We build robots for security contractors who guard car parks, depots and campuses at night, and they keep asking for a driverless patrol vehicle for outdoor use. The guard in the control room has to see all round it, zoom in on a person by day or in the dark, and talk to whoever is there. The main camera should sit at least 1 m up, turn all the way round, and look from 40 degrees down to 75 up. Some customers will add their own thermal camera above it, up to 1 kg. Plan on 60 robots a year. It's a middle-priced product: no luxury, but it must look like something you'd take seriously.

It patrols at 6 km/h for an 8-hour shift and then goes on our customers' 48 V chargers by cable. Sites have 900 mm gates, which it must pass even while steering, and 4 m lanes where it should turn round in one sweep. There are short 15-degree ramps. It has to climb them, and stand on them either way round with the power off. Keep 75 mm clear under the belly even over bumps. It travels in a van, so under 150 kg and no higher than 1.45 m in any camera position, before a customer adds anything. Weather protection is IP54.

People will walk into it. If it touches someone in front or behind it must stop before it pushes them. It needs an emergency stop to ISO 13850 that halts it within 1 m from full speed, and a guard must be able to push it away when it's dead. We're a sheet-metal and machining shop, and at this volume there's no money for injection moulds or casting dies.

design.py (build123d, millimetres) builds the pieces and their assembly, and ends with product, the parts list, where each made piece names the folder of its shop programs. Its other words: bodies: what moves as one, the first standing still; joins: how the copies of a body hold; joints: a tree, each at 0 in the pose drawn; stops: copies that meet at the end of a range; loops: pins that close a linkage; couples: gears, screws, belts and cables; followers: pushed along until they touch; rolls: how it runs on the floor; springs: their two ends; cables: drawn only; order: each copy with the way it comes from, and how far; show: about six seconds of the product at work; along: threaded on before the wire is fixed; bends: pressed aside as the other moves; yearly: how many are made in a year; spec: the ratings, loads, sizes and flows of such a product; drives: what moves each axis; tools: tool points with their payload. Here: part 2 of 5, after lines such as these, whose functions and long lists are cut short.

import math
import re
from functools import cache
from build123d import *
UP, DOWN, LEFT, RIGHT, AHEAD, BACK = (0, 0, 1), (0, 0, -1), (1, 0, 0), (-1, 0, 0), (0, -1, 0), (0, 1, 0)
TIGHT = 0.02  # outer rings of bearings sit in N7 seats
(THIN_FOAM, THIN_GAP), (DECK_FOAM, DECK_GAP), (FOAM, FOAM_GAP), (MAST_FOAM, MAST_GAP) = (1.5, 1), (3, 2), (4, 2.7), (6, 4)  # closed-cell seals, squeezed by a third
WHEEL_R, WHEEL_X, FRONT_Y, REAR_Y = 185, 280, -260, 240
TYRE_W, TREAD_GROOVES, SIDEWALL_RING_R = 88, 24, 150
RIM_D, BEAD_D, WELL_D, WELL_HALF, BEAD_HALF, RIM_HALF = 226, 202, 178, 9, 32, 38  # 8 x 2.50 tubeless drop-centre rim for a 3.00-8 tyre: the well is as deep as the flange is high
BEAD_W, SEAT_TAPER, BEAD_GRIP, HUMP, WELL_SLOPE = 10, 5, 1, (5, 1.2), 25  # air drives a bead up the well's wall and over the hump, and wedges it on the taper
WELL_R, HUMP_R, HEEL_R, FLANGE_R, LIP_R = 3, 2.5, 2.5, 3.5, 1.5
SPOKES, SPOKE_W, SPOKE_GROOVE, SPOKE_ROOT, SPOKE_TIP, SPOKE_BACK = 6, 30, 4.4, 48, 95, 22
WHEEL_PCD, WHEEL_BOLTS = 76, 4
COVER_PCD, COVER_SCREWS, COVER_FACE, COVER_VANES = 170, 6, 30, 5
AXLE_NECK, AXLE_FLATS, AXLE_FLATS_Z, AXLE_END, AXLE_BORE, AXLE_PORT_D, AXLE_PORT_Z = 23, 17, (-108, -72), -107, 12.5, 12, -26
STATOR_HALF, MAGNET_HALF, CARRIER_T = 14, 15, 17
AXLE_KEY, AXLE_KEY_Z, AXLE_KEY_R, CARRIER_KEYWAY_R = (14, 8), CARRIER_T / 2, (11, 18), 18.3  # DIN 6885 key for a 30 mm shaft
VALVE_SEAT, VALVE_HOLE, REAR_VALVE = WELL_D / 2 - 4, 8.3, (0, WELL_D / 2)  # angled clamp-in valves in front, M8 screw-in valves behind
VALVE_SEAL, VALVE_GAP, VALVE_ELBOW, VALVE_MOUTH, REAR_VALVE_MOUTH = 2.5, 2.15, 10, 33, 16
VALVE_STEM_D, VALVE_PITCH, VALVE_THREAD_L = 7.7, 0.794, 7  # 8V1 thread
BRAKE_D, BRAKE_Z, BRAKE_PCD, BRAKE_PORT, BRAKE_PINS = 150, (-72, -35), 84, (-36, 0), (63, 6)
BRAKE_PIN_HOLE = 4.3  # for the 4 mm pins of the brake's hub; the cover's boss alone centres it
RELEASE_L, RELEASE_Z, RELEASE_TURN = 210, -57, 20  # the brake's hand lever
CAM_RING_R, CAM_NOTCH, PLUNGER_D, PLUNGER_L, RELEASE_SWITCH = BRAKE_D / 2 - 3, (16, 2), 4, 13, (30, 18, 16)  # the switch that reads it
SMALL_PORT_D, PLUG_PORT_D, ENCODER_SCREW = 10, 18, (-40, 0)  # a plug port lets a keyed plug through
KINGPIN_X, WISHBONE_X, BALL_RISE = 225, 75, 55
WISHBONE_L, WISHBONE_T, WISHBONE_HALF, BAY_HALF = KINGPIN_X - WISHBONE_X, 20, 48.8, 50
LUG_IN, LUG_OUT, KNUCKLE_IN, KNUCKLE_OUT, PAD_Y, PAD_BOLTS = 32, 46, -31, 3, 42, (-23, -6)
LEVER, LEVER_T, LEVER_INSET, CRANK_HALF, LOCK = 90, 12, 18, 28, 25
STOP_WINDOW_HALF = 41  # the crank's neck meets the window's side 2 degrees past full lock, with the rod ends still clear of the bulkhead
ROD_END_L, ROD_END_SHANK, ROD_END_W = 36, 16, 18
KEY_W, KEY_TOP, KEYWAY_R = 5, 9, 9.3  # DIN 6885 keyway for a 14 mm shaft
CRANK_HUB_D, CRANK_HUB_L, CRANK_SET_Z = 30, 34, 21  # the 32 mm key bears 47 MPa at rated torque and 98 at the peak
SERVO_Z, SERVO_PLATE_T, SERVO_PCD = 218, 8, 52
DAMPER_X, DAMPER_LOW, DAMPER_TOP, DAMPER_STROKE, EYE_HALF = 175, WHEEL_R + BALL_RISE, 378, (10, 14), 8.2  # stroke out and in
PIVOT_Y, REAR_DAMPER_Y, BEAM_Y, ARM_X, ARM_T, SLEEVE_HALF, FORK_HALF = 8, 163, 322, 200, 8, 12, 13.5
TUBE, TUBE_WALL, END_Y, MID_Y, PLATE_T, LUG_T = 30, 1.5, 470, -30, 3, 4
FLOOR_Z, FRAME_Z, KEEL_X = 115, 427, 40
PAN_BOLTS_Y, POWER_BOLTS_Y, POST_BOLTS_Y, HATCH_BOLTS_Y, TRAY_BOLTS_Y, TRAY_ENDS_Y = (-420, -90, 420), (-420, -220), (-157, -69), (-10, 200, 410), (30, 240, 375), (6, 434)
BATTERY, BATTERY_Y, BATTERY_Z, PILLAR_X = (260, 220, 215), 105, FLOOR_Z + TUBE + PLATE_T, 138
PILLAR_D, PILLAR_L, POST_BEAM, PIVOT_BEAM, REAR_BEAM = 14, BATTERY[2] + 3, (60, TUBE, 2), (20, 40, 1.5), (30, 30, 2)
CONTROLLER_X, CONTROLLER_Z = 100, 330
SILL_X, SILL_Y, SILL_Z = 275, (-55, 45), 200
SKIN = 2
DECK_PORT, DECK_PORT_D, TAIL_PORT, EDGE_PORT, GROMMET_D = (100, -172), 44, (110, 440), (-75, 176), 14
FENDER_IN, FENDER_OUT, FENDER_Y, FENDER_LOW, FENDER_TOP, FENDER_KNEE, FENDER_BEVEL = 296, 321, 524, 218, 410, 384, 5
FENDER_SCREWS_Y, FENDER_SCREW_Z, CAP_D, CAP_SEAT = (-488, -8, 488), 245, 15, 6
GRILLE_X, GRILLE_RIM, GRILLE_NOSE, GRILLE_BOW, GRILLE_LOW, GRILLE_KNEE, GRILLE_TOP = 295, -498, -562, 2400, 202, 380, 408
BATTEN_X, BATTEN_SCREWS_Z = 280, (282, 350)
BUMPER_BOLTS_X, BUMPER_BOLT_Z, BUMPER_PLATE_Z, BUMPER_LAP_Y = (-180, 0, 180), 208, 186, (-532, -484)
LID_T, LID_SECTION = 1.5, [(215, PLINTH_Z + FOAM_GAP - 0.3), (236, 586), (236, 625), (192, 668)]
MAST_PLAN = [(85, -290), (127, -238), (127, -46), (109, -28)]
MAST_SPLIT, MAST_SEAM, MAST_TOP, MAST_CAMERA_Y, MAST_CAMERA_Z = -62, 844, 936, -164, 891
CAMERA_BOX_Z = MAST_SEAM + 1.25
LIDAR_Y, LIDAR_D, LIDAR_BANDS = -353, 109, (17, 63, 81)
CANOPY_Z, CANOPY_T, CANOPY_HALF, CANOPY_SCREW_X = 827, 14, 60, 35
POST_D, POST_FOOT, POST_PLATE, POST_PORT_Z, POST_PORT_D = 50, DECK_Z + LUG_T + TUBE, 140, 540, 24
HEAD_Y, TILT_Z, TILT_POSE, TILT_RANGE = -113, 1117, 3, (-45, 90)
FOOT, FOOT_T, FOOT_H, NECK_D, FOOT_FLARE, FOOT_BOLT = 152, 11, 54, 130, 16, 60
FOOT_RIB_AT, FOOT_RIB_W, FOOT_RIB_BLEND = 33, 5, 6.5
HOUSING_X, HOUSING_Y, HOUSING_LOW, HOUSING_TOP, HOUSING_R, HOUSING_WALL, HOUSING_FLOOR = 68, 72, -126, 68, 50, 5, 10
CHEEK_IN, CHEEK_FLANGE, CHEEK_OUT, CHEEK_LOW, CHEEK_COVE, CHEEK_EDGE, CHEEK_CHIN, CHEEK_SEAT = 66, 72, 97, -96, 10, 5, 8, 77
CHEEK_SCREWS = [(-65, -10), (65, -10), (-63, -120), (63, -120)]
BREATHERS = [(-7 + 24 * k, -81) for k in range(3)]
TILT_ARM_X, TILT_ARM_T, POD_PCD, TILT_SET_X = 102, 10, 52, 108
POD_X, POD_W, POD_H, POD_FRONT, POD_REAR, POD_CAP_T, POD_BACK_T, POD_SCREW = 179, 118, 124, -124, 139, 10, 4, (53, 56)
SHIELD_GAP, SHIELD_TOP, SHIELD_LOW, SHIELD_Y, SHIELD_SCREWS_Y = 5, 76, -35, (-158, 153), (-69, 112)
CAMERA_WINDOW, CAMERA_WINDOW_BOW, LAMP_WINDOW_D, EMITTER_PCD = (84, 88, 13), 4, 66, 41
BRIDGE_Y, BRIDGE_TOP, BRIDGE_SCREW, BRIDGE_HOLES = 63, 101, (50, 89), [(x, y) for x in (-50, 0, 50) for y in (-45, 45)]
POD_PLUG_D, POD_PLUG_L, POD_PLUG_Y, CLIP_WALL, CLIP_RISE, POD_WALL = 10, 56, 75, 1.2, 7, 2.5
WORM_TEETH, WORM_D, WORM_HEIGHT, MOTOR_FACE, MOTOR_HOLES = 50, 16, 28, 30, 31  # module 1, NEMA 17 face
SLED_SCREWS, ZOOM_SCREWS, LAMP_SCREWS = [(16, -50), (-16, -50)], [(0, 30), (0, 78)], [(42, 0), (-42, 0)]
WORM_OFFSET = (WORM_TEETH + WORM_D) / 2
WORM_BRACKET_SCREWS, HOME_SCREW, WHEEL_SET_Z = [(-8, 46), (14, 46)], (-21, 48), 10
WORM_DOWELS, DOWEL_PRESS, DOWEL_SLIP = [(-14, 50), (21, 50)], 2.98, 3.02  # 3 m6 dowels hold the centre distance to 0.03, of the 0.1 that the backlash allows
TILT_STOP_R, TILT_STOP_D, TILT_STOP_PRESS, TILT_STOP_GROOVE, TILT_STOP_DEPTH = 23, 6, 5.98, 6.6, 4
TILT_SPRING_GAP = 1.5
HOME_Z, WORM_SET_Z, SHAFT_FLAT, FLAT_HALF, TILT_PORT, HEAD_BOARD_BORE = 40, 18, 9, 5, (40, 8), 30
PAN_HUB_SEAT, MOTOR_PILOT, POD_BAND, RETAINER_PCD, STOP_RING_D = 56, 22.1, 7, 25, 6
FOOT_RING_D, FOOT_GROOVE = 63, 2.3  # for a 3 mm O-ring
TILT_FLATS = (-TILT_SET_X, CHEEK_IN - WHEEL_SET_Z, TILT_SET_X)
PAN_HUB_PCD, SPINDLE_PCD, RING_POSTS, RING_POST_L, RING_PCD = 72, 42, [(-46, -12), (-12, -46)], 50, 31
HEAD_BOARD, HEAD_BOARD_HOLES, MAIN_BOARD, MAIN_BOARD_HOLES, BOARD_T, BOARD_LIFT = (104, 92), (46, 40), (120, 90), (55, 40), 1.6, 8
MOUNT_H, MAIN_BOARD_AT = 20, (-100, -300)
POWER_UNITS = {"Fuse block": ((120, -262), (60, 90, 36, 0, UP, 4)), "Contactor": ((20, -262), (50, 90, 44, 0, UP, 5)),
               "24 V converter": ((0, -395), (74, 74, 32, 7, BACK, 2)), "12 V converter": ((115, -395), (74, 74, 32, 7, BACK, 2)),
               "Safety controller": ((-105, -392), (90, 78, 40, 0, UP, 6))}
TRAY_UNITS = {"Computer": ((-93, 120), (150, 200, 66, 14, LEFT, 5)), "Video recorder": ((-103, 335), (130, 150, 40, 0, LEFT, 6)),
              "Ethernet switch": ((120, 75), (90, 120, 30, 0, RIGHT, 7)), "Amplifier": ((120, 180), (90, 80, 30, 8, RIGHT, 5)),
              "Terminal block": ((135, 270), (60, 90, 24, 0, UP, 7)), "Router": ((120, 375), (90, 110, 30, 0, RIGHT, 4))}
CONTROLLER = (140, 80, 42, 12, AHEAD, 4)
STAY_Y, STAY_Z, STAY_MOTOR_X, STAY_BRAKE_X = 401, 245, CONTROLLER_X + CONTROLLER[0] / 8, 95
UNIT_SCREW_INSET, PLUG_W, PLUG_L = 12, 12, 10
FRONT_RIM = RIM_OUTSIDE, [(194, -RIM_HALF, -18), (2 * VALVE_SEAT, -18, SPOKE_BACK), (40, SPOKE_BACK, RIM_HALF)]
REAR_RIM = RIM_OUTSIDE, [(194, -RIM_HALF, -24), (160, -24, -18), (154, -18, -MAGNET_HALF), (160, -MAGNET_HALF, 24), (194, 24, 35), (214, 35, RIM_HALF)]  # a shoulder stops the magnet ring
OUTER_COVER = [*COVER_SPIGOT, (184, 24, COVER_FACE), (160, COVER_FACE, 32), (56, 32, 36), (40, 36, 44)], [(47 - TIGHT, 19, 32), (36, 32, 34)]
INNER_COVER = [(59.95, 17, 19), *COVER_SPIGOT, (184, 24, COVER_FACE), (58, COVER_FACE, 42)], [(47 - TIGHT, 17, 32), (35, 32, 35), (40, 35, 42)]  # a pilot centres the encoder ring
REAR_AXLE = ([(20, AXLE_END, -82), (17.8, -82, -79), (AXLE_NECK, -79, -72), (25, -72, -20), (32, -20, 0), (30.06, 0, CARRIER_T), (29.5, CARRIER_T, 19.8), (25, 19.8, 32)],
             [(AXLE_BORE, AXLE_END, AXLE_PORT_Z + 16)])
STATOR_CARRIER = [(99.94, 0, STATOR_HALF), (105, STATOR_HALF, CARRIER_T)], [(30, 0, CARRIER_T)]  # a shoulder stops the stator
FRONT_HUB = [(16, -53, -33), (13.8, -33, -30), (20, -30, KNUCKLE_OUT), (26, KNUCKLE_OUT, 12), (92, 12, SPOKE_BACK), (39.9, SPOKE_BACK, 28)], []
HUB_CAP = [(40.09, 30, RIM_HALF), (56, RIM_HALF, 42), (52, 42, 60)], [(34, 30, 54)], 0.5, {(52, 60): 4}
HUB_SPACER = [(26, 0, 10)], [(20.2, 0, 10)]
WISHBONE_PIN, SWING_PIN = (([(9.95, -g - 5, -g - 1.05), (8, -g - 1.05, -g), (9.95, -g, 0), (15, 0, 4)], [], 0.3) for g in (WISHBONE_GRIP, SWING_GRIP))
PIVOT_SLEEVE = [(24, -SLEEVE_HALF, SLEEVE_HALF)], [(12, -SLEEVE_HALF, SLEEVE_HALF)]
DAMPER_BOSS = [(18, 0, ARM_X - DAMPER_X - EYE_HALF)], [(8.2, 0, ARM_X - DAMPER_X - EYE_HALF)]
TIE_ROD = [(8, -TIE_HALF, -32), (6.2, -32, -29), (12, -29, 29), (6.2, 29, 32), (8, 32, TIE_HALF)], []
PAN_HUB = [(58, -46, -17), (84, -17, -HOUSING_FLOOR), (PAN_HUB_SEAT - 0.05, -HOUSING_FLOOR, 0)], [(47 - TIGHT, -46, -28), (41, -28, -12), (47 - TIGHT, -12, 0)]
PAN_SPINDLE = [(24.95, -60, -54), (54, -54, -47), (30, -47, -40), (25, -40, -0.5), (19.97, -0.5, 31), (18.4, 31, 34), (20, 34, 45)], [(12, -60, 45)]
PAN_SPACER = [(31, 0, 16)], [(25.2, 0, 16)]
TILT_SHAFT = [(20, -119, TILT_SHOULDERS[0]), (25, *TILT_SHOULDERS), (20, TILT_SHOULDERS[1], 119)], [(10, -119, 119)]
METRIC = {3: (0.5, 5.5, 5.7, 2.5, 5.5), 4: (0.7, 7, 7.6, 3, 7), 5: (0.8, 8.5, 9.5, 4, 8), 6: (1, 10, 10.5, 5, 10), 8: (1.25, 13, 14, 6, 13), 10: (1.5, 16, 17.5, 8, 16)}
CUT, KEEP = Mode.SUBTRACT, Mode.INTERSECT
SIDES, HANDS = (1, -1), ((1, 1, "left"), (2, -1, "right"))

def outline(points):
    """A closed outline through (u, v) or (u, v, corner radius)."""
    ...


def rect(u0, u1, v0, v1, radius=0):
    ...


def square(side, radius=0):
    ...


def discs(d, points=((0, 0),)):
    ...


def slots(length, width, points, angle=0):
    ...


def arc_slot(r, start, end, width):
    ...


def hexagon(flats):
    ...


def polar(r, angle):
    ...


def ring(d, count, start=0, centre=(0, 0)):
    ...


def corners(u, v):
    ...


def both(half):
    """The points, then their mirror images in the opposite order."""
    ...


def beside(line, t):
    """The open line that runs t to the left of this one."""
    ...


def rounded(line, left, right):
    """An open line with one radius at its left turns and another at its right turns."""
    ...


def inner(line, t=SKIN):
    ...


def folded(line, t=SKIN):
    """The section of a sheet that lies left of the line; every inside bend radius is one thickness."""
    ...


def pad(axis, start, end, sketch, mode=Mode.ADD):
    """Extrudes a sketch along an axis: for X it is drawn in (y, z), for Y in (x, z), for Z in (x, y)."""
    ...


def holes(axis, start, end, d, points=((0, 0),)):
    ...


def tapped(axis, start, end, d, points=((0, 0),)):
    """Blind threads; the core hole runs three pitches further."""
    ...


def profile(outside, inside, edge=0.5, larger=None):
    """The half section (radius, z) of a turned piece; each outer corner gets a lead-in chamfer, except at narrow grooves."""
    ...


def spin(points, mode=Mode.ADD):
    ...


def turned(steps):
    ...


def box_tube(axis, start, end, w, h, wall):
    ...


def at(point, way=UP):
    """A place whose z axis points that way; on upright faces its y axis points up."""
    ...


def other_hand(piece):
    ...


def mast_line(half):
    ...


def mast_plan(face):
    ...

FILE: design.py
def make_camera_box_front():
    with BuildPart() as part:
        pad("Z", CAMERA_BOX_Z, MAST_TOP, folded(mast_line("front")))
        holes("Y", -300, -280, 12.5, [(0, MAST_CAMERA_Z)])
        holes("X", -130, 130, 12.5, [(MAST_CAMERA_Y, MAST_CAMERA_Z)])
    return part.part


def make_camera_box_rear():
    with BuildPart() as part:
        pad("Z", CAMERA_BOX_Z, MAST_TOP, folded(mast_line("rear")))
        holes("Y", -40, -20, 12.5, [(0, MAST_CAMERA_Z)])
    return part.part


def make_camera_box_top():
    with BuildPart() as part:
        pad("Z", -SKIN, 0, mast_plan(inner))
        holes("Z", -SKIN, 0, 6.6, [(x, HEAD_Y + y) for x, y in corners(FOOT_BOLT, FOOT_BOLT)])
        holes("Z", -SKIN, 0, 36, [(0, HEAD_Y)])
    return part.part


def make_canopy():
    root = MAST_PLAN[0][1] - LIDAR_Y
    with BuildPart() as part:
        pad("Z", 0, CANOPY_T, outline(both([(25, -CANOPY_HALF, 4), (CANOPY_HALF, -33, 4), (CANOPY_HALF, root)])))
        pad("Z", 0, CANOPY_T - 4, outline(both([(22, -52, 9), (52, -29, 9), (52, root - 20, 9)])), CUT)
        tapped("Y", root, root - 12, 5, both([(CANOPY_SCREW_X, CANOPY_T / 2)]))
    return part.part


# ======== Head shells
def make_head_foot():
    """Two gussets run from the neck to each side of the flange."""
    neck = NECK_D / 2
    with BuildSketch() as plan:
        Circle(neck)
        with PolarLocations(FOOT_RIB_AT, 4):
            Rectangle(FOOT_RIB_W, FOOT - 10)
        fillet([v for v in plan.vertices() if abs(math.hypot(v.X, v.Y) - neck) < 0.01 and abs(v.Y) > 1], FOOT_RIB_BLEND)
    with BuildPart() as part:
        spin([(0, FOOT_T), (neck + FOOT_FLARE, FOOT_T), (neck, FOOT_T + FOOT_FLARE), (neck, FOOT_H), (0, FOOT_H)])
        pad("Z", FOOT_T, FOOT_H, plan.sketch, KEEP)
        pad("Z", 0, FOOT_T, square(FOOT, 6))
        holes("Z", FOOT_T, FOOT_H, NECK_D - 12)
        holes("Z", 0, FOOT_T, 25)
        lead_in(part, 25, (0, 0, FOOT_T))
        holes("Z", 0, FOOT_T, 6.6, corners(FOOT_BOLT, FOOT_BOLT))
        holes("Z", 5, FOOT_T, 11, corners(FOOT_BOLT, FOOT_BOLT))
        holes("Z", 0, FOOT_T, 5.5, ring(SPINDLE_PCD, 4, 45))
        holes("Z", 0, 5.5, 10, ring(SPINDLE_PCD, 4, 45))
        pad("Z", 0, FOOT_GROOVE, discs(FOOT_RING_D + 4) - discs(FOOT_RING_D - 4), CUT)
        holes("Y", neck - 10, FOOT / 2, 4, [(0, FOOT_T + 2.2)])  # drain
    return part.part


def lead_in(part, d, *mouths):
    """Chamfers the mouths of a bore."""
    rims = part.edges().filter_by(GeomType.CIRCLE)
    chamfer([e for e in rims if abs(e.radius - d / 2) < 0.01 and any((e.arc_center - Vector(m)).length < 0.01 for m in mouths)], 0.5)


def housing_section():
    """The outside and the inside of the head's extrusion, in (y, z)."""
    y, port = HOUSING_Y - HOUSING_WALL, CHEEK_SCREWS[0][1]
    inside = [(y, HOUSING_LOW + HOUSING_FLOOR, 8), (y, port - 13, 4), (y - 7, port - 6, 4), (y - 7, port + 6, 4), (y, port + 13, 4), (y, HOUSING_TOP - HOUSING_WALL, HOUSING_R - HOUSING_WALL)]
    return both([(HOUSING_Y, HOUSING_LOW, 8), (HOUSING_Y, HOUSING_TOP, HOUSING_R)]), both(inside)


def make_head_housing():
    outside, inside = housing_section()
    floor = HOUSING_LOW + HOUSING_FLOOR
    with BuildPart() as part:
        pad("X", -HOUSING_X, HOUSING_X, outline(outside))
        pad("X", -HOUSING_X, HOUSING_X, outline(inside), CUT)
        holes("Z", HOUSING_LOW, floor, PAN_HUB_SEAT)
        lead_in(part, PAN_HUB_SEAT, (0, 0, HOUSING_LOW))
        holes("Z", HOUSING_LOW, floor, 5, ring(PAN_HUB_PCD, 4, 45))
        holes("Z", HOUSING_LOW, floor, 4.5, WORM_BRACKET_SCREWS + RING_POSTS)
        holes("Z", HOUSING_LOW, floor, DOWEL_PRESS, WORM_DOWELS)
        for s in SIDES:
            tapped("X", s * HOUSING_X, s * (HOUSING_X - 12), 4, CHEEK_SCREWS)
    return part.part


def cheek_spigot(play):
    return outline(both([(60 - play, HOUSING_LOW + HOUSING_FLOOR + play, 8), (60 - play, HOUSING_TOP - HOUSING_WALL - play, 42)]))


def make_head_gasket():
    with BuildPart() as part:
        pad("X", -THIN_FOAM, 0, outline(housing_section()[0]))
        pad("X", -THIN_FOAM, 0, cheek_spigot(0), CUT)
        holes("X", -THIN_FOAM, 0, STOP_RING_D, CHEEK_SCREWS)
    return part.part


@cache
def cheek():
    """What both side covers of the head share: spigot, cove, bearing and seal seats, screw recesses."""
    with BuildPart(mode=Mode.PRIVATE) as part:
        pad("X", HOUSING_X + THIN_GAP, CHEEK_OUT, outline(housing_section()[0]))
        fillet(part.edges().group_by(Axis.X)[-1], CHEEK_EDGE)
        step = [(CHEEK_FLANGE, -130), (110, -130), (110, 0), (CHEEK_OUT, 0), (CHEEK_OUT, CHEEK_LOW, CHEEK_CHIN), (CHEEK_FLANGE, CHEEK_LOW, CHEEK_COVE)]
        pad("Y", -HOUSING_Y, HOUSING_Y, outline(step), CUT)
        pad("X", CHEEK_IN, HOUSING_X + THIN_GAP, cheek_spigot(0.3))
        holes("X", CHEEK_IN, CHEEK_OUT, 30)
        holes("X", CHEEK_IN, CHEEK_IN + 12, 42 - TIGHT)  # 6004 bearing
        holes("X", CHEEK_OUT - 7, CHEEK_OUT, 35)  # 20 x 35 x 7 lip seal
        lead_in(part, 42 - TIGHT, (CHEEK_IN, 0, 0))
        lead_in(part, 35, (CHEEK_OUT, 0, 0))
        holes("X", CHEEK_IN, CHEEK_OUT, 4.5, CHEEK_SCREWS)
        pad("X", CHEEK_SEAT, CHEEK_OUT, slots(31, 11, [(math.copysign(75, y), z) for y, z in CHEEK_SCREWS[:2]]), CUT)
    return part.part


def make_drive_cover():
    with BuildPart() as part:
        add(cheek())
        pad("X", CHEEK_IN, CHEEK_OUT - 6, outline([(-54, -70, 7), (54, -70, 7), (54, 34, 7), (28, 48, 7), (28, -34, 7), (-54, -34, 7)]), CUT)
        holes("X", CHEEK_IN, CHEEK_OUT, 4.5, [(-v, -u) for u, v in WORM_BRACKET_SCREWS])
        holes("X", CHEEK_IN + HOUSING_FLOOR, CHEEK_OUT, 8.5, [(-v, -u) for u, v in WORM_BRACKET_SCREWS])
        for d, depth in ((2.8, HOUSING_FLOOR + 2), (DOWEL_PRESS, HOUSING_FLOOR)):
            holes("X", CHEEK_IN, CHEEK_IN + depth, d, [(-v, -u) for u, v in WORM_DOWELS])
        play = math.degrees((TILT_STOP_GROOVE - TILT_STOP_D) / 2 / TILT_STOP_R)  # the groove's ends stop the tilt
        pad("X", CHEEK_OUT - TILT_STOP_DEPTH, CHEEK_OUT, arc_slot(TILT_STOP_R, 180 - TILT_RANGE[1] + play, 180 - TILT_RANGE[0] - play, TILT_STOP_GROOVE), CUT)
        holes("X", CHEEK_IN, CHEEK_OUT, 6.8, BREATHERS)
        holes("X", CHEEK_OUT - 12, CHEEK_OUT, 8, BREATHERS)
    return part.part


def make_board_cover():
    with BuildPart() as part:
        add(cheek())
        pad("X", CHEEK_IN, CHEEK_OUT - 6, rect(-54, 54, -90, -47, 7), CUT)
        for s in SIDES:
            pad("X", CHEEK_IN, CHEEK_OUT - 6, rect(s * 27, s * 54, -33, 33, 7), CUT)
        tapped("X", CHEEK_IN, CHEEK_IN + 8, 3, corners(*HEAD_BOARD_HOLES))
    return part.part


def make_tilt_arm():
    face, pod = TILT_ARM_X + TILT_ARM_T, POD_X - POD_W / 2
    with BuildPart() as part:
        pad("X", TILT_ARM_X, face, outline(both([(36, -38, 28), (42, 50, 30), (BRIDGE_Y - 5, 82, 4), (BRIDGE_Y - 5, BRIDGE_TOP - 5, 2)])))
        pad("X", face, pod, discs(66))
        holes("X", TILT_ARM_X, pod, 20.03)
        lead_in(part, 20.03, (TILT_ARM_X, 0, 0))
        holes("X", TILT_ARM_X, pod, 5.5, ring(POD_PCD, 4, 45))
        holes("X", TILT_ARM_X, pod, TILT_STOP_PRESS, [(-TILT_STOP_R, 0)])
        holes("X", TILT_ARM_X, face, 4, both([BRIDGE_SCREW]))
        holes("Z", -38, -8, 6, [(TILT_SET_X, 0)])
    return part.part


def make_top_bracket():
    x, corner = TILT_ARM_X + TILT_ARM_T + SKIN, 2 * SKIN + 0.5
    with BuildPart() as part:
        pad("Y", corner - BRIDGE_Y, BRIDGE_Y - corner, folded(both([(x, BRIDGE_TOP - 20), (x, BRIDGE_TOP)])))
        pad("X", corner - x, x - corner, folded(both([(BRIDGE_Y, BRIDGE_TOP - 13), (BRIDGE_Y, BRIDGE_TOP)])))
        holes("X", -x, x, 4.5, both([BRIDGE_SCREW]))
        holes("Z", BRIDGE_TOP - SKIN, BRIDGE_TOP, 6.6, BRIDGE_HOLES)
    return part.part


def pod_section():
    """The outside and the inside of the pod's extrusion: a rib for the sunshield on one side, a thick band for the tilt arm on the other."""
    x, z, wall = POD_W / 2, POD_H / 2, POD_WALL
    rib = [(x, -6, 1), (x + SHIELD_GAP, -6, 1), (x + SHIELD_GAP, 6, 1), (x, 6, 1)]
    band = [(wall - x, 34, 3), (POD_BAND - x, 27, 3), (POD_BAND - x, -27, 3), (wall - x, -34, 3)]
    inside = [(*p, 22) for p in corners(x - wall, z - wall)]
    return [(*p, 10) for p in corners(x, z)] + rib, inside[:2] + band + inside[2:]


def make_pod_tube():
    outside, inside = pod_section()
    front, rear = POD_FRONT + THIN_GAP, POD_REAR - THIN_GAP
    with BuildPart() as part:
        pad("Y", front, rear, outline(outside))
        pad("Y", front, rear, outline(inside), CUT)
        tapped("Y", front, front + 12, 4, corners(*POD_SCREW))
        tapped("Y", rear, rear - 12, 4, corners(*POD_SCREW))
        holes("X", -POD_W / 2, 0, 5, ring(POD_PCD, 4, 45))
        holes("X", -POD_W / 2, 0, GROMMET_D)
        holes("X", 0, POD_W, 4, [(y, 0) for y in SHIELD_SCREWS_Y])
    return part.part


def pod_plate(t, hole=4.5):
    pad("Z", 0, t, rect(-POD_W / 2, POD_W / 2, -POD_H / 2, POD_H / 2, 6))
    holes("Z", 0, t, hole, corners(*POD_SCREW))


def make_pod_back():
    with BuildPart() as part:
        pod_plate(POD_BACK_T)
    return part.part


def make_pod_gasket():
    with BuildPart() as part:
        pod_plate(THIN_FOAM, STOP_RING_D)
        pad("Z", 0, THIN_FOAM, rect(4 - POD_W / 2, POD_W / 2 - 4, 4 - POD_H / 2, POD_H / 2 - 4, 21), CUT)
    return part.part


def camera_window(play=0):
    """All four sides are bowed."""
    u, v, bow = CAMERA_WINDOW[0] / 2 - play, CAMERA_WINDOW[1] / 2 - play, CAMERA_WINDOW_BOW
    ends = corners(u - bow, v - bow)
    with BuildSketch(mode=Mode.PRIVATE) as sketch:
        with BuildLine():
            for k, middle in enumerate([(u, 0), (0, v), (-u, 0), (0, -v)]):
                ThreePointArc(ends[k - 1], middle, ends[k])
        make_face()
        fillet(sketch.vertices(), CAMERA_WINDOW[2] - play)
    return sketch.sketch


def make_camera_cap():
    with BuildPart() as part:
        pod_plate(POD_CAP_T)
        holes("Z", POD_CAP_T - 4, POD_CAP_T, 8.5, corners(*POD_SCREW))
        pad("Z", POD_CAP_T - 4, POD_CAP_T, camera_window(), CUT)
        holes("Z", 0, POD_CAP_T, 52)
        tapped("Z", 0, 6, 3, SLED_SCREWS)
    return part.part


def make_lamp_cap():
    with BuildPart() as part:
        pod_plate(POD_CAP_T)
        holes("Z", POD_CAP_T - 4, POD_CAP_T, 8.5, corners(*POD_SCREW))
        holes("Z", POD_CAP_T - 1.5, POD_CAP_T, LAMP_WINDOW_D + 8)
        holes("Z", POD_CAP_T - 5, POD_CAP_T, LAMP_WINDOW_D)
        holes("Z", 0, POD_CAP_T, LAMP_WINDOW_D - 4)
        tapped("Z", 0, 6, 3, LAMP_SCREWS)
    return part.part


@cache
def make_left_sunshield():
    x, (nose, tail) = POD_W / 2 + SHIELD_GAP + LID_T, SHIELD_Y
    with BuildPart() as part:
        line = [(x, SHIELD_LOW), (x, SHIELD_TOP), (16 - x, SHIELD_TOP)]
        pad("Y", nose, tail, outline(rounded(line, 12 + LID_T, 0) + rounded(beside(line, LID_T), 12, 0)[::-1]))
        pad("X", -x, x, outline([(nose, 90), (nose, -8, 6), (nose + 60, SHIELD_LOW, 6), (tail, SHIELD_LOW, 14), (tail, 90)]), KEEP)
        holes("X", 0, x, 4.5, [(y, 0) for y in SHIELD_SCREWS_Y])
    return part.part


def make_right_sunshield():
    return other_hand(make_left_sunshield())


# ======== Wheels; z points outward along the axle
def under(points):
    """Points (radius, z) mirrored in the wheel's middle plane, in the opposite order."""
    return [(p[0], -p[1], *p[2:]) for p in points[::-1]]


def seat_r(z):
    return BEAD_D / 2 - (BEAD_HALF - z) * math.tan(math.radians(SEAT_TAPER))


def tyre_bed():
    """A rim's contour (radius, z, corner radius) from lip to lip; outward from the middle: well, ledge, hump, tapered seat, flange."""
    toe, (width, high) = BEAD_HALF - BEAD_W, HUMP
    ledge = seat_r(toe)
    shoulder = WELL_HALF + (ledge - WELL_D / 2) * math.tan(math.radians(WELL_SLOPE))
    half = [(WELL_D / 2, WELL_HALF, WELL_R), (ledge, shoulder, WELL_R), (ledge, toe - width, HUMP_R), (ledge + high, toe - width / 2, HUMP_R), (ledge, toe, HUMP_R),
            (BEAD_D / 2, BEAD_HALF, HEEL_R), (RIM_D / 2, BEAD_HALF, FLANGE_R), (RIM_D / 2, RIM_HALF, LIP_R)]
    return under(half) + half


def rim_blank(steps):
    add(turned(steps))
    spin([(0, -RIM_HALF), *tyre_bed(), (0, RIM_HALF)], KEEP)


def make_tyre():
    toe, half = BEAD_HALF - BEAD_W, TYRE_W / 2
    bead = [(seat_r(toe) - BEAD_GRIP, toe), (BEAD_D / 2 - BEAD_GRIP, BEAD_HALF, HEEL_R), (RIM_D / 2 - 2, BEAD_HALF, FLANGE_R)]
    wall = [*bead, (126, half - 1, 14), (SIDEWALL_RING_R - 1, half - 1), (SIDEWALL_RING_R, half), (WHEEL_R - 16, half, 22)]
    lining = [(WHEEL_R - 22, half - 6, 14), (129, half - 6, 8), (RIM_D / 2 + 1, toe)]
    groove = outline([(3, 4), (-4, 4), (-11, 27), (-20, 42), (-20, 50), (3, 50)])
    sipe = outline([(3, 14), (-6, 14), (-10, 29), (-20, 46), (-20, 54), (3, 54)])
    with BuildPart() as part:
        spin([*wall, (WHEEL_R + 5, 0, 46), *under(wall), *under(lining), (WHEEL_R - 5, 0, 40), *lining])
        for k, s in enumerate(SIDES):
            for cut, slant, lag in ((groove, 0.4, 0), (sipe, -0.6, 4)):  # each groove forks toward the shoulder
                cutter = extrude(Plane((WHEEL_R, 0, 0), (1, 0, 0), (0, -s, slant)) * cut, amount=2 if cut is groove else 1, both=True, mode=Mode.PRIVATE)
                with PolarLocations(0, TREAD_GROOVES, k * 180 / TREAD_GROOVES + lag):
                    add(cutter, mode=CUT)
    return part.part


def spoke_windows(radius):
    with BuildSketch(mode=Mode.PRIVATE) as sketch:
        Circle(radius)
        Circle(SPOKE_ROOT, mode=CUT)
        with PolarLocations(RIM_D / 4, SPOKES):
            Rectangle(RIM_D / 2, SPOKE_W, mode=CUT)
        fillet(sketch.vertices(), 7)
    return sketch.sketch


def make_front_rim():
    with BuildPart() as part:
        rim_blank(FRONT_RIM)
        pad("Z", SPOKE_BACK - 0.5, RIM_HALF, spoke_windows(SPOKE_TIP), CUT)
        pad("Z", RIM_HALF - 3, RIM_HALF, spoke_windows(RIM_D / 2 - 5), CUT)
        with BuildSketch(Plane.XY.offset(RIM_HALF)):
            with PolarLocations(77, SPOKES):
                SlotOverall(60, SPOKE_GROOVE)
        extrude(amount=-3, mode=CUT)
        holes("Z", RIM_HALF - 2, RIM_HALF, 4.5, ring(BEAD_D, SPOKES, 5) + ring(BEAD_D, SPOKES, -5))
        holes("Z", SPOKE_BACK, RIM_HALF, 9, ring(WHEEL_PCD, WHEEL_BOLTS, 45))
        holes("Y", VALVE_SEAT - 5, BEAD_D / 2, VALVE_HOLE)
    return part.part


def make_rear_rim():
    with BuildPart() as part:
        rim_blank(REAR_RIM)
        for s in SIDES:
            tapped("Z", s * 24, s * 12, 4, ring(COVER_PCD, COVER_SCREWS))
        holes("Z", 24, 14, 8, [REAR_VALVE])
        holes("Z", 24, WELL_HALF - 1, 6.8, [REAR_VALVE])  # the core hole opens into the side of the well
        with Locations((*REAR_VALVE, WELL_HALF - 2)):
            Cone(0, 3.4, 2, mode=CUT)
    return part.part


def make_outer_cover():
    """Its face carries a pinwheel rib."""
    vane = [(78, 0, 5), (78, 36, 5), (40, 30, 5), (43, 56, 5)]
    wheel = outline([(*polar(r, a + 360 * k / COVER_VANES), corner) for k in range(COVER_VANES) for r, a, corner in vane])
    with BuildPart() as part:
        add(turned(OUTER_COVER))
        with BuildSketch(Plane.XY.offset(COVER_FACE)):
            Circle(85)
            offset(wheel, 1.8, mode=CUT)
            offset(wheel, -1.8, mode=Mode.ADD)
            Circle(28, mode=CUT)
        extrude(amount=2, mode=CUT)
        pad("Z", 24, COVER_FACE, slots(32, 13, [(0, REAR_VALVE[1] + 9.5)], 90), CUT)
        holes("Z", 24, COVER_FACE, 4.5, ring(COVER_PCD, COVER_SCREWS))
    return part.part


def make_hub_cap():
    return turned(HUB_CAP)


def make_inner_cover():
    with BuildPart() as part:
        add(turned(INNER_COVER))
        holes("Z", COVER_FACE, COVER_FACE - 6, BRAKE_PIN_HOLE, ring(*BRAKE_PINS))
        holes("Z", 24, COVER_FACE, 4.5, ring(COVER_PCD, COVER_SCREWS))
    return part.part


def axle_key(mode):
    pad("X", *AXLE_KEY_R, slots(*AXLE_KEY, [(0, AXLE_KEY_Z)], 90), mode)

def make_rear_axle():
    with BuildPart() as part:
        add(turned(REAR_AXLE))
        for s in SIDES:
            pad("Z", *AXLE_FLATS_Z, rect(s * AXLE_FLATS / 2, s * 15, -15, 15), CUT)
        extrude(Plane((0, 0, AXLE_PORT_Z), (1, 0, 0), (0, 1, 1)) * discs(AXLE_PORT_D), amount=30, mode=CUT)
        axle_key(CUT)
    return part.part


def make_axle_key():
    with BuildPart() as part:
        axle_key(Mode.ADD)
    return part.part


def make_stator_carrier():
    with BuildPart() as part:
        add(turned(STATOR_CARRIER))
        pad("Z", 0, CARRIER_T, rect(0, CARRIER_KEYWAY_R, -AXLE_KEY[1] / 2, AXLE_KEY[1] / 2), CUT)
        holes("Z", 0, CARRIER_T, 20, ring(68, 6, 30))
        tapped("Z", 0, 9, 3, [ENCODER_SCREW])
    return part.part


def make_front_hub():
    with BuildPart() as part:
        add(turned(FRONT_HUB))
        holes("Z", 12, SPOKE_BACK, 8, ring(WHEEL_PCD, WHEEL_BOLTS, 45))
        holes("Z", 12, SPOKE_BACK, 22, ring(64, WHEEL_BOLTS))
    return part.part


def make_hub_spacer():
    return turned(HUB_SPACER)


# ======== Frame
def make_keel_rail():
    with BuildPart() as part:
        box_tube("Y", -END_Y, END_Y, TUBE, TUBE, TUBE_WALL)
        holes("Z", -TUBE, 0, 9, [(0, y) for y in PAN_BOLTS_Y])
    return part.part


def make_top_rail():
    with BuildPart() as part:
        box_tube("Y", -END_Y, END_Y, TUBE, TUBE, TUBE_WALL)
        holes("Z", 0, TUBE, 9, [(0, y) for y in POWER_BOLTS_Y + POST_BOLTS_Y + HATCH_BOLTS_Y])
    return part.part


def fender_tabs(face, tip, screw_y):
    """A tab at each side of a bulkhead, bent from its outer face at y = face toward y = tip."""
    line = both([(FENDER_IN, tip), (FENDER_IN, face)])
    pad("Z", FENDER_SCREW_Z - 21, FENDER_SCREW_Z + 21, folded(line if tip < face else line[::-1], PLATE_T))
    holes("X", -FENDER_IN, FENDER_IN, 6.4, [(screw_y, FENDER_SCREW_Z)])


def bulkhead_side():
    """Clears the tab's bend, and backs the fender's top."""
    edge = FENDER_IN - 2 * PLATE_T - 2
    return [(edge, 220, 4), (edge, FENDER_KNEE, 4), (FENDER_IN, FENDER_TOP - 14, 4), (FENDER_IN, FENDER_TOP, 4), (edge, FRAME_Z, 4)]


def keel_notch():
    half = TUBE / 2 + 0.15
    return [(KEEL_X - half, FLOOR_Z), (KEEL_X - half, FLOOR_Z + TUBE), (KEEL_X + half, FLOOR_Z + TUBE), (KEEL_X + half, FLOOR_Z)]


def make_end_bulkhead():
    near, far = -END_Y - PLATE_T, -END_Y
    with BuildPart() as part:
        pad("Y", near, far, outline(both([(100, FLOOR_Z, 10), (230, 188, 10), *bulkhead_side()])))
        fender_tabs(far, GRILLE_RIM + 0.5, FENDER_SCREWS_Y[0])
        for s in SIDES:
            pad("Y", near, far, rect(s * 12, s * 262, 232, CONTROLLER_Z - 14, 14), CUT)
            pad("Y", near, far, outline([(s * x, z, 6) for x, z in ((12, 344), (262, 344), (262, 410), (205, 410), (195, 388), (155, 388), (145, 410), (12, 410))]), CUT)
        holes("Y", near, far, 44, [(x, 166) for x in (-120, 0, 120)])
        holes("Y", near, far, PLUG_PORT_D, [EDGE_PORT])
        holes("Y", near, far, 8.7, [(x, BUMPER_BOLT_Z) for x in BUMPER_BOLTS_X])
        holes("Y", near, far, 4.5, both([(BATTEN_X, z) for z in BATTEN_SCREWS_Z] + unit_screws((CONTROLLER_X, CONTROLLER_Z), CONTROLLER)))
    return part.part


def make_bumper_gusset():
    """Takes a knock on the bumper into a keel rail."""
    with BuildPart() as part:
        pad("X", -PLATE_T / 2, PLATE_T / 2, outline([(0, 0), (50, 0), (50, 6, 3), (8, 80, 3), (0, 80)]))
    return part.part


def make_cable_stay():
    """Holds the frame's end of a motor's and a brake's loop."""
    foot, tip = FLOOR_Z + TUBE, STAY_MOTOR_X + 15
    shape = [(KEEL_X - 10, foot), (KEEL_X + 10, foot), (STAY_BRAKE_X + 3, STAY_Z - 15, 8), (tip, STAY_Z - 15, 8), (tip, STAY_Z + 15, 8), (STAY_BRAKE_X - 10, STAY_Z + 15, 8)]
    with BuildPart() as part:
        pad("Y", -PLATE_T / 2, PLATE_T / 2, outline(shape))
        holes("Y", -PLATE_T, PLATE_T, PLUG_PORT_D, [(STAY_MOTOR_X, STAY_Z), (STAY_BRAKE_X, STAY_Z)])
    return part.part


def make_axle_bulkhead():
    """Carries the wishbone pins; the sides of its lower window stop the steering crank."""
    rail = DAMPER_X - TUBE / 2
    with BuildPart() as part:
        pad("Y", 0, LUG_T, outline(both([*keel_notch(), (92, FLOOR_Z, 8), (92, 265, 30), (rail, 385, 10), (rail, FRAME_Z)])))
        pad("Y", 0, LUG_T, rect(-STOP_WINDOW_HALF, STOP_WINDOW_HALF, 156, 196, 4), CUT)
        pad("Y", 0, LUG_T, outline(both([(52, 230, 10), (56, 275, 20), (134, 405, 10)])), CUT)
        holes("Y", 0, LUG_T, 10.2, both([(WISHBONE_X, WHEEL_R + s * BALL_RISE) for s in SIDES]))
    return part.part


def make_mid_bulkhead():
    near, half = MID_Y - PLATE_T, TUBE / 2 + 0.15
    notch = [(DAMPER_X + half, FRAME_Z), (DAMPER_X + half, FRAME_Z - TUBE), (DAMPER_X - half, FRAME_Z - TUBE), (DAMPER_X - half, FRAME_Z)]
    with BuildPart() as part:
        pad("Y", near, MID_Y, outline(both([*keel_notch()[2:], (240, FLOOR_Z, 8), (240, 190, 8), *bulkhead_side(), *notch])))
        fender_tabs(near, FENDER_SCREWS_Y[1] + 12, FENDER_SCREWS_Y[1])
        pad("Y", near, MID_Y, rect(-172, 172, 190, 378, 25), CUT)
        pad("Y", near, MID_Y, slots(150, 18, both([(148, 131), (85, 165)])), CUT)
        for s in SIDES:
            pad("Y", near, MID_Y, rect(s * 212, s * 268, 236, 406, 12), CUT)
    return part.part


def make_pivot_beam():
    """Takes the swing arm's thrust into the keel rails."""
    with BuildPart() as part:
        box_tube("X", -ARM_X - 20, ARM_X + 20, *PIVOT_BEAM)
    return part.part


def make_servo_plate():
    with BuildPart() as part:
        pad("Z", -SERVO_PLATE_T, 0, rect(-42, 42, -BAY_HALF, BAY_HALF))
        holes("Z", -SERVO_PLATE_T, 0, 40.3)
        holes("Z", -SERVO_PLATE_T, 0, 5.5, ring(SERVO_PCD, 4, 45))
    return part.part


def lug(width, reach, hole):
    """A fork's cheek; its hole is the origin and its welded edge lies at y = reach."""
    with BuildPart(mode=Mode.PRIVATE) as part:
        pad("Z", -LUG_T / 2, LUG_T / 2, outline(both([(hole + 3, -hole - 4, hole + 1), (width / 2, reach)])))
        holes("Z", -LUG_T, LUG_T, hole + 0.3)
    return part.part


def make_damper_lug():
    return lug(24, FRAME_Z - TUBE - DAMPER_TOP, 8)


def make_pivot_lug():
    return lug(76, PIVOT_Y - MID_Y, 10)


def make_battery_tray():
    wall = -BATTERY[1] / 2 - 2 * PLATE_T - 1
    with BuildPart() as part:
        pad("X", -PILLAR_X - 11, PILLAR_X + 11, folded(both([(wall, 22), (wall, -PLATE_T)]), PLATE_T))
        pad("Z", -PLATE_T, 0, slots(180, 50, both([(94, 0)]), 90), CUT)
        holes("Z", -PLATE_T, 0, 6.6, both([(PILLAR_X, 0)]))
    return part.part


def make_battery_pillar():
    with BuildPart() as part:
        pad("Z", 0, PILLAR_L, discs(PILLAR_D))
        tapped("Z", 0, 14, 6)
        tapped("Z", PILLAR_L, PILLAR_L - 14, 6)
    return part.part


def make_battery_clamp():
    with BuildPart() as part:
        pad("X", -PILLAR_X - 11, PILLAR_X + 11, folded(both([(-22, 16), (-22, 0)])))
        holes("Z", 0, SKIN, 6.6, both([(PILLAR_X, 0)]))
    return part.part


def make_battery_pad():
    with BuildPart() as part:
        pad("Z", -4, 0, rect(-120, 120, -17, 17))
    return part.part


def make_belly_pan():
    under = FLOOR_Z - LID_T
    with BuildPart() as part:
        pad("Z", under, FLOOR_Z, outline(both([(98, -END_Y, 8), (98, -130, 20), (160, SILL_Y[0]), (160, 240, 20), (98, 300, 20), (98, END_Y, 8)])))
        pad("Y", *SILL_Y, folded(both([(-SILL_X, SILL_Z), (-SILL_X, under)]), LID_T))
        holes("Z", under, FLOOR_Z, 6.6, both([(KEEL_X, y) for y in PAN_BOLTS_Y]))
    return part.part


def make_post_pad():
    with BuildPart() as part:
        pad("Z", 0, LUG_T, rect(-20, 20, -56, 56, 5))
        holes("Z", 0, LUG_T, 6.6, [(0, y - HEAD_Y) for y in POST_BOLTS_Y])
    return part.part


def make_post_beam():
    with BuildPart() as part:
        box_tube("X", -DAMPER_X - 10, DAMPER_X + 10, *POST_BEAM)
    return part.part


def make_mast_post():
    with BuildPart() as part:
        pad("Z", POST_FOOT, MAST_TOP - SKIN - 6, discs(POST_D))
        holes("Z", POST_FOOT, MAST_TOP, POST_D - 2 * TUBE_WALL)
        holes("Y", 0, POST_D, POST_PORT_D, [(0, POST_PORT_Z)])
    return part.part


def make_post_plate():
    with BuildPart() as part:
        pad("Z", -6, 0, rect(-POST_PLATE / 2, POST_PLATE / 2, -POST_PLATE / 2, POST_PLATE / 2, 8))
        holes("Z", -6, 0, 36)
        holes("Z", -6, 0, 96, ring(POST_PLATE + 40, 4))
        holes("Z", -6, 0, 6, corners(FOOT_BOLT, FOOT_BOLT))
    return part.part


def unit_screws(place, size):
    return [(place[0] + s * (size[0] / 2 - UNIT_SCREW_INSET), place[1]) for s in SIDES]


def main_board_screws():
    return [(MAIN_BOARD_AT[0] + u, MAIN_BOARD_AT[1] + v) for u, v in corners(*MAIN_BOARD_HOLES)]


def equipment_plate(ends, bolts, units):
    pad("Z", 0, PLATE_T, rect(-DAMPER_X - 14, DAMPER_X + 14, *ends, 8))
    holes("Z", 0, PLATE_T, 6.6, both([(DAMPER_X, y) for y in bolts]))
    for (x, y), size in units.values():
        holes("Z", 0, PLATE_T, 4.5, unit_screws((x, y), size))
        u, v = size[0] / 2 - UNIT_SCREW_INSET - 8, size[1] / 2 - 10
        pad("Z", 0, PLATE_T, rect(x - u, x + u, y - v, y + v, 4), CUT)  # lets air under the unit


def make_power_plate():
    with BuildPart() as part:
        equipment_plate((POWER_BOLTS_Y[0] - 14, POWER_BOLTS_Y[1] + 14), POWER_BOLTS_Y, POWER_UNITS)
        holes("Z", 0, PLATE_T, 3, main_board_screws())
    return part.part


def make_electronics_tray():
    with BuildPart() as part:
        equipment_plate(TRAY_ENDS_Y, TRAY_BOLTS_Y, TRAY_UNITS)
        holes("Z", 0, PLATE_T, 14, both([(DAMPER_X, y) for y in HATCH_BOLTS_Y[1:]]))  # the way to the hatch screws
    return part.part


# ======== Suspension and steering
def make_wishbone():
    """Its pivot is the y axis; +z is the side toward the knuckle."""
    half, eye = WISHBONE_T / 2, DAMPER_X - WISHBONE_X
    side = [(-11, 31, 2), (-11, WISHBONE_HALF, 2), (20, WISHBONE_HALF, 20), (82, 21, 20), (WISHBONE_L - 30, 21, 20), (WISHBONE_L + 19, 18, 17)]
    with BuildPart() as part:
        pad("Z", -half, half, outline([(72, 0, 9), (14, 31, 10), *side, *((x, -y, r) for x, y, r in side[::-1]), (14, -31, 10)]))
        pad("Z", 5.25, half, rect(eye + 20, WISHBONE_L + 30, -30, 30), CUT)
        pad("Z", -half, half, rect(eye - 15, eye + 15, -EYE_HALF, EYE_HALF, 4.5), CUT)
        holes("Z", -half, half, 22, [(WISHBONE_L, 0)])
        holes("Z", -5.25, half, 25.94, [(WISHBONE_L, 0)])  # PB10 spherical bearing
        lead_in(part, 25.94, (WISHBONE_L, 0, 5.25))
        holes("Y", -BAY_HALF, BAY_HALF, 12)
        holes("Y", -BAY_HALF, BAY_HALF, 8.2, [(eye, 0)])
    return part.part


def make_knuckle():
    """Drawn about the wheel's centre: z outward, x along the kingpin, y to the rear."""
    pin = KINGPIN_X - WHEEL_X
    with BuildPart() as part:
        pad("Z", pin - 11, KNUCKLE_OUT, outline(both([(20, -28, 18), (30, -12, 9), (LUG_OUT, -12, 2), (LUG_OUT, 12, 2), (30, 12, 9), (9, PAD_Y, 2)])))
        pad("Z", pin - 11, KNUCKLE_IN, rect(-LUG_IN, LUG_IN, -50, 50), CUT)
        holes("Z", KNUCKLE_IN, KNUCKLE_OUT, 36)
        holes("Z", KNUCKLE_IN, KNUCKLE_IN + 12, 42 - TIGHT)  # 6004 bearings
        holes("Z", KNUCKLE_OUT - 12, KNUCKLE_OUT, 42 - TIGHT)
        lead_in(part, 42 - TIGHT, (0, 0, KNUCKLE_IN), (0, 0, KNUCKLE_OUT))
        holes("X", -LUG_OUT, LUG_OUT, 10, [(0, pin)])
        tapped("Y", PAD_Y, PAD_Y - 14, 6, [(0, z) for z in PAD_BOLTS])
    return part.part


def make_steering_arm():
    ball, foot = KINGPIN_X - LEVER_INSET - WHEEL_X, PAD_Y + LEVER_T + 1
    shape = [(PAD_Y, KNUCKLE_OUT, 1), (foot, KNUCKLE_OUT, 2), (foot, -36, 7), (LEVER + 16, ball, 10), (LEVER, ball - 16, 10), (PAD_Y, -48, 10)]
    with BuildPart() as part:
        pad("X", -LEVER_T / 2, LEVER_T / 2, outline(shape))
        holes("X", -LEVER_T, LEVER_T, 8, [(LEVER, ball)])
        holes("Y", PAD_Y, foot, 6.6, [(0, z) for z in PAD_BOLTS])
    return part.part


def make_steering_crank():
    with BuildPart() as part:
        pad("Z", 0, LEVER_T, outline(both([(16, -16, 15), (16, 7, 8), (12, 15, 9), (12, LEVER - 16, 10), (CRANK_HALF + 11, LEVER - 8, 8), (CRANK_HALF + 11, LEVER + 11, 9)])))
        pad("Z", LEVER_T, CRANK_HUB_L, discs(CRANK_HUB_D))
        holes("Z", 0, CRANK_HUB_L, 14.02)
        lead_in(part, 14.02, (0, 0, CRANK_HUB_L))
        pad("Z", 0, CRANK_HUB_L, rect(0, KEYWAY_R, -KEY_W / 2, KEY_W / 2), CUT)
        holes("X", KEY_TOP, CRANK_HUB_D, 4, [(0, CRANK_SET_Z)])
        holes("Z", 0, LEVER_T, 8, both([(CRANK_HALF, LEVER)]))
    return part.part


def make_tie_rod():
    return turned(TIE_ROD)


def make_wishbone_pin():
    return turned(WISHBONE_PIN)


def make_swing_pin():
    return turned(SWING_PIN)


def make_pivot_sleeve():
    return turned(PIVOT_SLEEVE)


def make_damper_boss():
    return turned(DAMPER_BOSS)


def make_trailing_arm():
    """Drawn about the rear axle, whose flats it holds."""
    half, pivot, boss, tail = ARM_T / 2, PIVOT_Y - REAR_Y, (REAR_DAMPER_Y - REAR_Y, DAMPER_LOW - WHEEL_R), BEAM_Y - REAR_Y + 27
    shape = [(pivot - 20, -19, 16), (10, -52, 60), (tail, -26, 6), (tail, 26, 6), (20, 52, 60), (boss[0], boss[1] + 17, 30), (pivot - 20, 16, 16)]
    with BuildPart() as part:
        pad("X", -half, half, outline(shape))
        pad("X", -half, half, outline([(pivot + 45, -7, 7), (-52, -26, 10), (-52, 36, 10), (-95, 40, 20), (pivot + 45, 14, 7)]), CUT)
        pad("X", -half, half, discs(AXLE_NECK + 0.3) & rect(-20, 20, -AXLE_FLATS / 2 - 0.1, AXLE_FLATS / 2 + 0.1), CUT)
        holes("X", -half, half, 24.2, [(pivot, 0)])
        holes("X", -half, half, 8.5, [boss])
        holes("X", -half, half, 5.5, ring(BRAKE_PCD, 3))
        holes("X", -half, half, PLUG_PORT_D, [BRAKE_PORT])
    return part.part


def make_rear_beam():
    with BuildPart() as part:
        box_tube("X", -ARM_X, ARM_X, *REAR_BEAM)
    return part.part


# ======== Inside the head
def make_pan_hub():
    with BuildPart() as part:
        add(turned(PAN_HUB))
        holes("Z", -17, -HOUSING_FLOOR, 5.5, ring(PAN_HUB_PCD, 4, 45))
    return part.part


def make_pan_spindle():
    with BuildPart() as part:
        add(turned(PAN_SPINDLE))
        holes("Z", -54, -47, 5, ring(SPINDLE_PCD, 4, 45))
        pad("Y", -15, 15, rect(SHAFT_FLAT, 15, WHEEL_SET_Z - FLAT_HALF, WHEEL_SET_Z + FLAT_HALF), CUT)
    return part.part


def make_pan_spacer():
    return turned(PAN_SPACER)


def make_tilt_shaft():
    with BuildPart() as part:
        add(turned(TILT_SHAFT))
        for z in TILT_FLATS:
            pad("Y", -15, 15, rect(SHAFT_FLAT, 15, z - FLAT_HALF, z + FLAT_HALF), CUT)
        pad("X", 0, 15, slots(*TILT_PORT, [(0, 0)], 90), CUT)
    return part.part


def make_worm_bracket():
    """Drawn about the worm wheel's axis; it holds the stepper and the worm's end bearing."""
    y, worm = WORM_OFFSET, (WORM_OFFSET, WORM_HEIGHT)
    with BuildPart() as part:
        pad("Z", 0, WORM_HEIGHT + 21, outline([(-25, y - 12), (MOTOR_FACE - 6, y - 12, 6.5), (MOTOR_FACE - 6, y - 20), (MOTOR_FACE, y - 20), (MOTOR_FACE, y + 21), (-25, y + 21)]))
        pad("Z", 8, 60, rect(-17, MOTOR_FACE - 6, 0, 60), CUT)
        pad("Z", HOME_Z, 60, rect(-30, 0, 0, 60), CUT)
        holes("X", 0, MOTOR_FACE, MOTOR_PILOT, [worm])  # NEMA 17 pilot
        holes("X", MOTOR_FACE - 6, MOTOR_FACE, 3.4, motor_screws())
        holes("X", -25, 0, 12, [worm])
        holes("X", -25, -20, 16 - TIGHT / 2, [worm])  # 625 bearing
        holes("X", -25, -17, 3, ring(RETAINER_PCD, 2, 45, worm))
        holes("X", -25, -17, 6, motor_screws()[3:])  # the way to the hidden stepper screw
        holes("Z", 0, 8, 4, WORM_BRACKET_SCREWS)
        holes("Z", 0, 8, DOWEL_SLIP, WORM_DOWELS)
        tapped("Z", HOME_Z, HOME_Z - 7, 3, [HOME_SCREW])
    return part.part


def make_bearing_retainer():
    """Keeps the worm's thrust off the stepper."""
    with BuildPart() as part:
        pad("Z", 0, SKIN, outline([(22, 0, 4), (0, 11, 9), (-22, 0, 4), (0, -11, 9)]))
        holes("Z", 0, SKIN, 13)
        holes("Z", 0, SKIN, 3.4, ring(RETAINER_PCD, 2))
    return part.part


def motor_screws():
    return [(WORM_OFFSET + u, WORM_HEIGHT + v) for u, v in corners(MOTOR_HOLES / 2, MOTOR_HOLES / 2)]


def make_slip_ring_plate():
    with BuildPart() as part:
        pad("Z", 0, PLATE_T, outline([(15, 21, 10), (-20, 21, 8), (-58, -10, 6), (-10, -58, 6), (15, -20, 8)]))
        holes("Z", 0, PLATE_T, 22.4)
        holes("Z", 0, PLATE_T, 4.5, RING_POSTS)
        holes("Z", 0, PLATE_T, 3, ring(RING_PCD, 2, 90))
    return part.part


def make_camera_sled():
    """Drawn about the middle of the camera cap's back."""
    with BuildPart() as part:
        pad("X", -24, 24, folded([(90, -30), (0, -30), (0, -56)]))
        holes("Y", 0, SKIN, 3.4, SLED_SCREWS)
        holes("Z", -30 - SKIN, -30, 3.4, ZOOM_SCREWS)
    return part.part


def board(size, screws):
    pad("Z", 0, BOARD_T, rect(-size[0] / 2, size[0] / 2, -size[1] / 2, size[1] / 2))
    holes("Z", 0, BOARD_T, 3.2, corners(*screws))


def make_head_board():
    with BuildPart() as part:
        board(HEAD_BOARD, HEAD_BOARD_HOLES)
        holes("Z", 0, BOARD_T, HEAD_BOARD_BORE)
    return part.part


def make_vehicle_board():
    with BuildPart() as part:
        board(MAIN_BOARD, MAIN_BOARD_HOLES)
    return part.part


# ======== Standard parts
def plain(*outside, bore=0):
    """A round standard part."""
    return turned((list(outside), [(bore, outside[0][1], outside[-1][2])] if bore else [], 0))


@cache
def cap_screw(d, length):
    _, head, _, key, _ = METRIC[d]
    with BuildPart() as part:
        spin(profile([(d, -length, 0), (head, 0, d)], [], 0, {(head, d): d / 10, (d, -length): d / 12}))
        pad("Z", 0.45 * d, d, hexagon(key), CUT)
    return part.part


@cache
def button_screw(d, length):
    head, high = METRIC[d][2] / 2, 0.55 * d
    with BuildPart() as part:
        spin([(0, -length), (d / 2, -length), (d / 2, 0), (head, 0), (head, 0.15 * high), (0.8 * head, 0.65 * high), (0.45 * head, high), (0, high)])
        pad("Z", 0.15 * d, high, hexagon(0.6 * d), CUT)
    return part.part


@cache
def set_screw(d, length):
    with BuildPart() as part:
        pad("Z", -length, 0, discs(d))
        pad("Z", -d / 2, 0, hexagon(d / 2), CUT)
    return part.part


@cache
def tapping_screw(length):
    with BuildPart() as part:
        spin([(0, -length), (0.4, -length), (2.1, 3.4 - length), (2.1, 0), (4, 0), (4, 2), (2.7, 3.4), (0, 3.4)])
        pad("Z", 1.5, 3.4, hexagon(3), CUT)
    return part.part


@cache
def nut(d, flats, high, collar=0):
    with BuildPart() as part:
        pad("Z", 0, high, hexagon(flats))
        spin(profile([(1.16 * flats, 0, high)], [], min(0.08 * flats, high / 4)), KEEP)
        if collar:
            pad("Z", high, high + collar, discs(0.9 * flats))
        holes("Z", 0, high + collar, d)
    return part.part


@cache
def hex_spacer(d, length, stud=0):
    with BuildPart() as part:
        pad("Z", 0, length, hexagon(METRIC[d][4]))
        holes("Z", length - min(length - 2, 12), length, d)
        if stud:
            pad("Z", -stud, 0, discs(d))
        else:
            holes("Z", 0, 12, d)
    return part.part


@cache
def bearing(size):
    """The inner and the outer ring."""
    bore, race, outside, width = {6004: (20, 27, 42, 12), 6005: (25, 32, 47, 12), 625: (5, 8.5, 16, 5)}[size]
    return plain((race, 0, width), bore=bore), plain((outside, 0, width), bore=race + 0.2)


@cache
def ball_joint(bore, ball, width, eye, eye_width, shank=0):
    """The ball and the eye of a spherical bearing; with a shank along +x it is a rod end."""
    with BuildPart() as inside:
        Sphere(ball / 2)
        pad("Z", -width / 2, width / 2, discs(2 * ball), KEEP)
        if shank:
            pad("Z", -ROD_END_W / 2, ROD_END_W / 2, discs(bore + 3))
        holes("Z", -width, width, bore)
    with BuildPart() as outside:
        pad("Z", -eye_width / 2, eye_width / 2, discs(eye))
        if shank:
            pad("X", ball / 2 + 2, shank, discs(bore + 5))
            holes("X", shank - ROD_END_SHANK, shank, bore)
        Sphere(ball / 2 + 0.03, mode=CUT)
    return inside.part, outside.part


def make_e_clip():
    with BuildPart() as part:
        add(plain((16, 0, 1), bore=8))
        pad("Z", 0, 1, outline([(0, -3.2), (9, -4), (9, 4), (0, 3.2)]), CUT)
    return part.part


def make_wave_washer():
    t, high = 0.3, TILT_SPRING_GAP + 0.2
    wave = [(7 * k, (high - t) * (k % 2)) for k in range(-2, 3)]
    with BuildPart() as part:
        pad("Y", -14, 14, outline(wave + [(x, z + t) for x, z in wave[::-1]]))
        pad("Z", 0, high, discs(26) - discs(20.4), KEEP)
    return part.part


def o_ring(bore, cord):
    with BuildPart() as part:
        Torus((bore + cord) / 2, cord / 2)
    return part.part


@cache
def grommet(hole, bore, length=5):
    return plain((hole + 0.4, -length, 0), (hole + 4, 0, 1.5), bore=bore)


def make_wheel_bolt():
    with BuildPart() as part:
        pad("Z", -25, 0, discs(8))
        pad("Z", 0, 5.3, hexagon(13))
    return part.part


def make_tyre_valve():
    """Its foot is clamped on a seal by a nut in the well; +z points at the hub, and the stem along +y, out through a window of the rim."""
    with BuildPart() as part:
        add(plain((8, -10, VALVE_GAP), (13, VALVE_GAP, 4.5), (10, 4.5, VALVE_ELBOW + 5)))
        fillet(part.edges().group_by(Axis.Z)[-1], 1)
        pad("Y", 0, VALVE_MOUTH, discs(VALVE_STEM_D, [(0, VALVE_ELBOW)]))
    return part.part


def make_valve_cap():
    return turned(([(10, -VALVE_THREAD_L, 3)], [(VALVE_STEM_D, -VALVE_THREAD_L, 0)], 0, {(10, 3): 1}))


def make_rear_valve():
    """A bonded seal lies under its hexagon; the stem is straight"""
    with BuildPart() as part:
        add(plain((8, -7, 0), (VALVE_STEM_D, 0, REAR_VALVE_MOUTH)))
        pad("Z", 0, 5, hexagon(10))
    return part.part


def dowel(d, length):
    return turned(([(d, 0, length)], [], d / 10))


# ======== Bought units
def make_stator():
    with BuildPart() as part:
        add(plain((145, -STATOR_HALF, STATOR_HALF), bore=100))
        with PolarLocations(65, 27, 180 / 27):
            Box(20, 2, 28, mode=CUT)
        with PolarLocations(62, 27):
            Box(13, 9, 35)
    return part.part


def make_brake_body():
    """Magnet, springs, armature and friction plate in one sealed case, which sets the air gap; its socket passes through the trailing arm."""
    (back, face), socket = BRAKE_Z, BRAKE_PORT[::-1]
    with BuildPart() as part:
        add(turned(([(BRAKE_D, back, face)], [(30, back, -48), (126, -48, -41.5), (68.4, -41.5, face)])))
        holes("Z", back, back + 12, 5, ring(BRAKE_PCD, 3, 90))
        gate = offset(outline([(0, 0), polar(BRAKE_D, 90), polar(BRAKE_D, 90 + RELEASE_TURN)]), 6, mode=Mode.PRIVATE)
        pad("Z", RELEASE_Z - 3.1, RELEASE_Z + 3.1, discs(BRAKE_D - 5.8) + gate - discs(BRAKE_D - 18.2), CUT)
        holes("Y", -BRAKE_D / 2, 1 - CAM_RING_R, PLUNGER_D + 0.1, [(0, RELEASE_Z)])
        pad("Z", back, back - ARM_T, discs(16, [socket]))
        plugs([at((*socket, back - ARM_T), DOWN)])
    return part.part
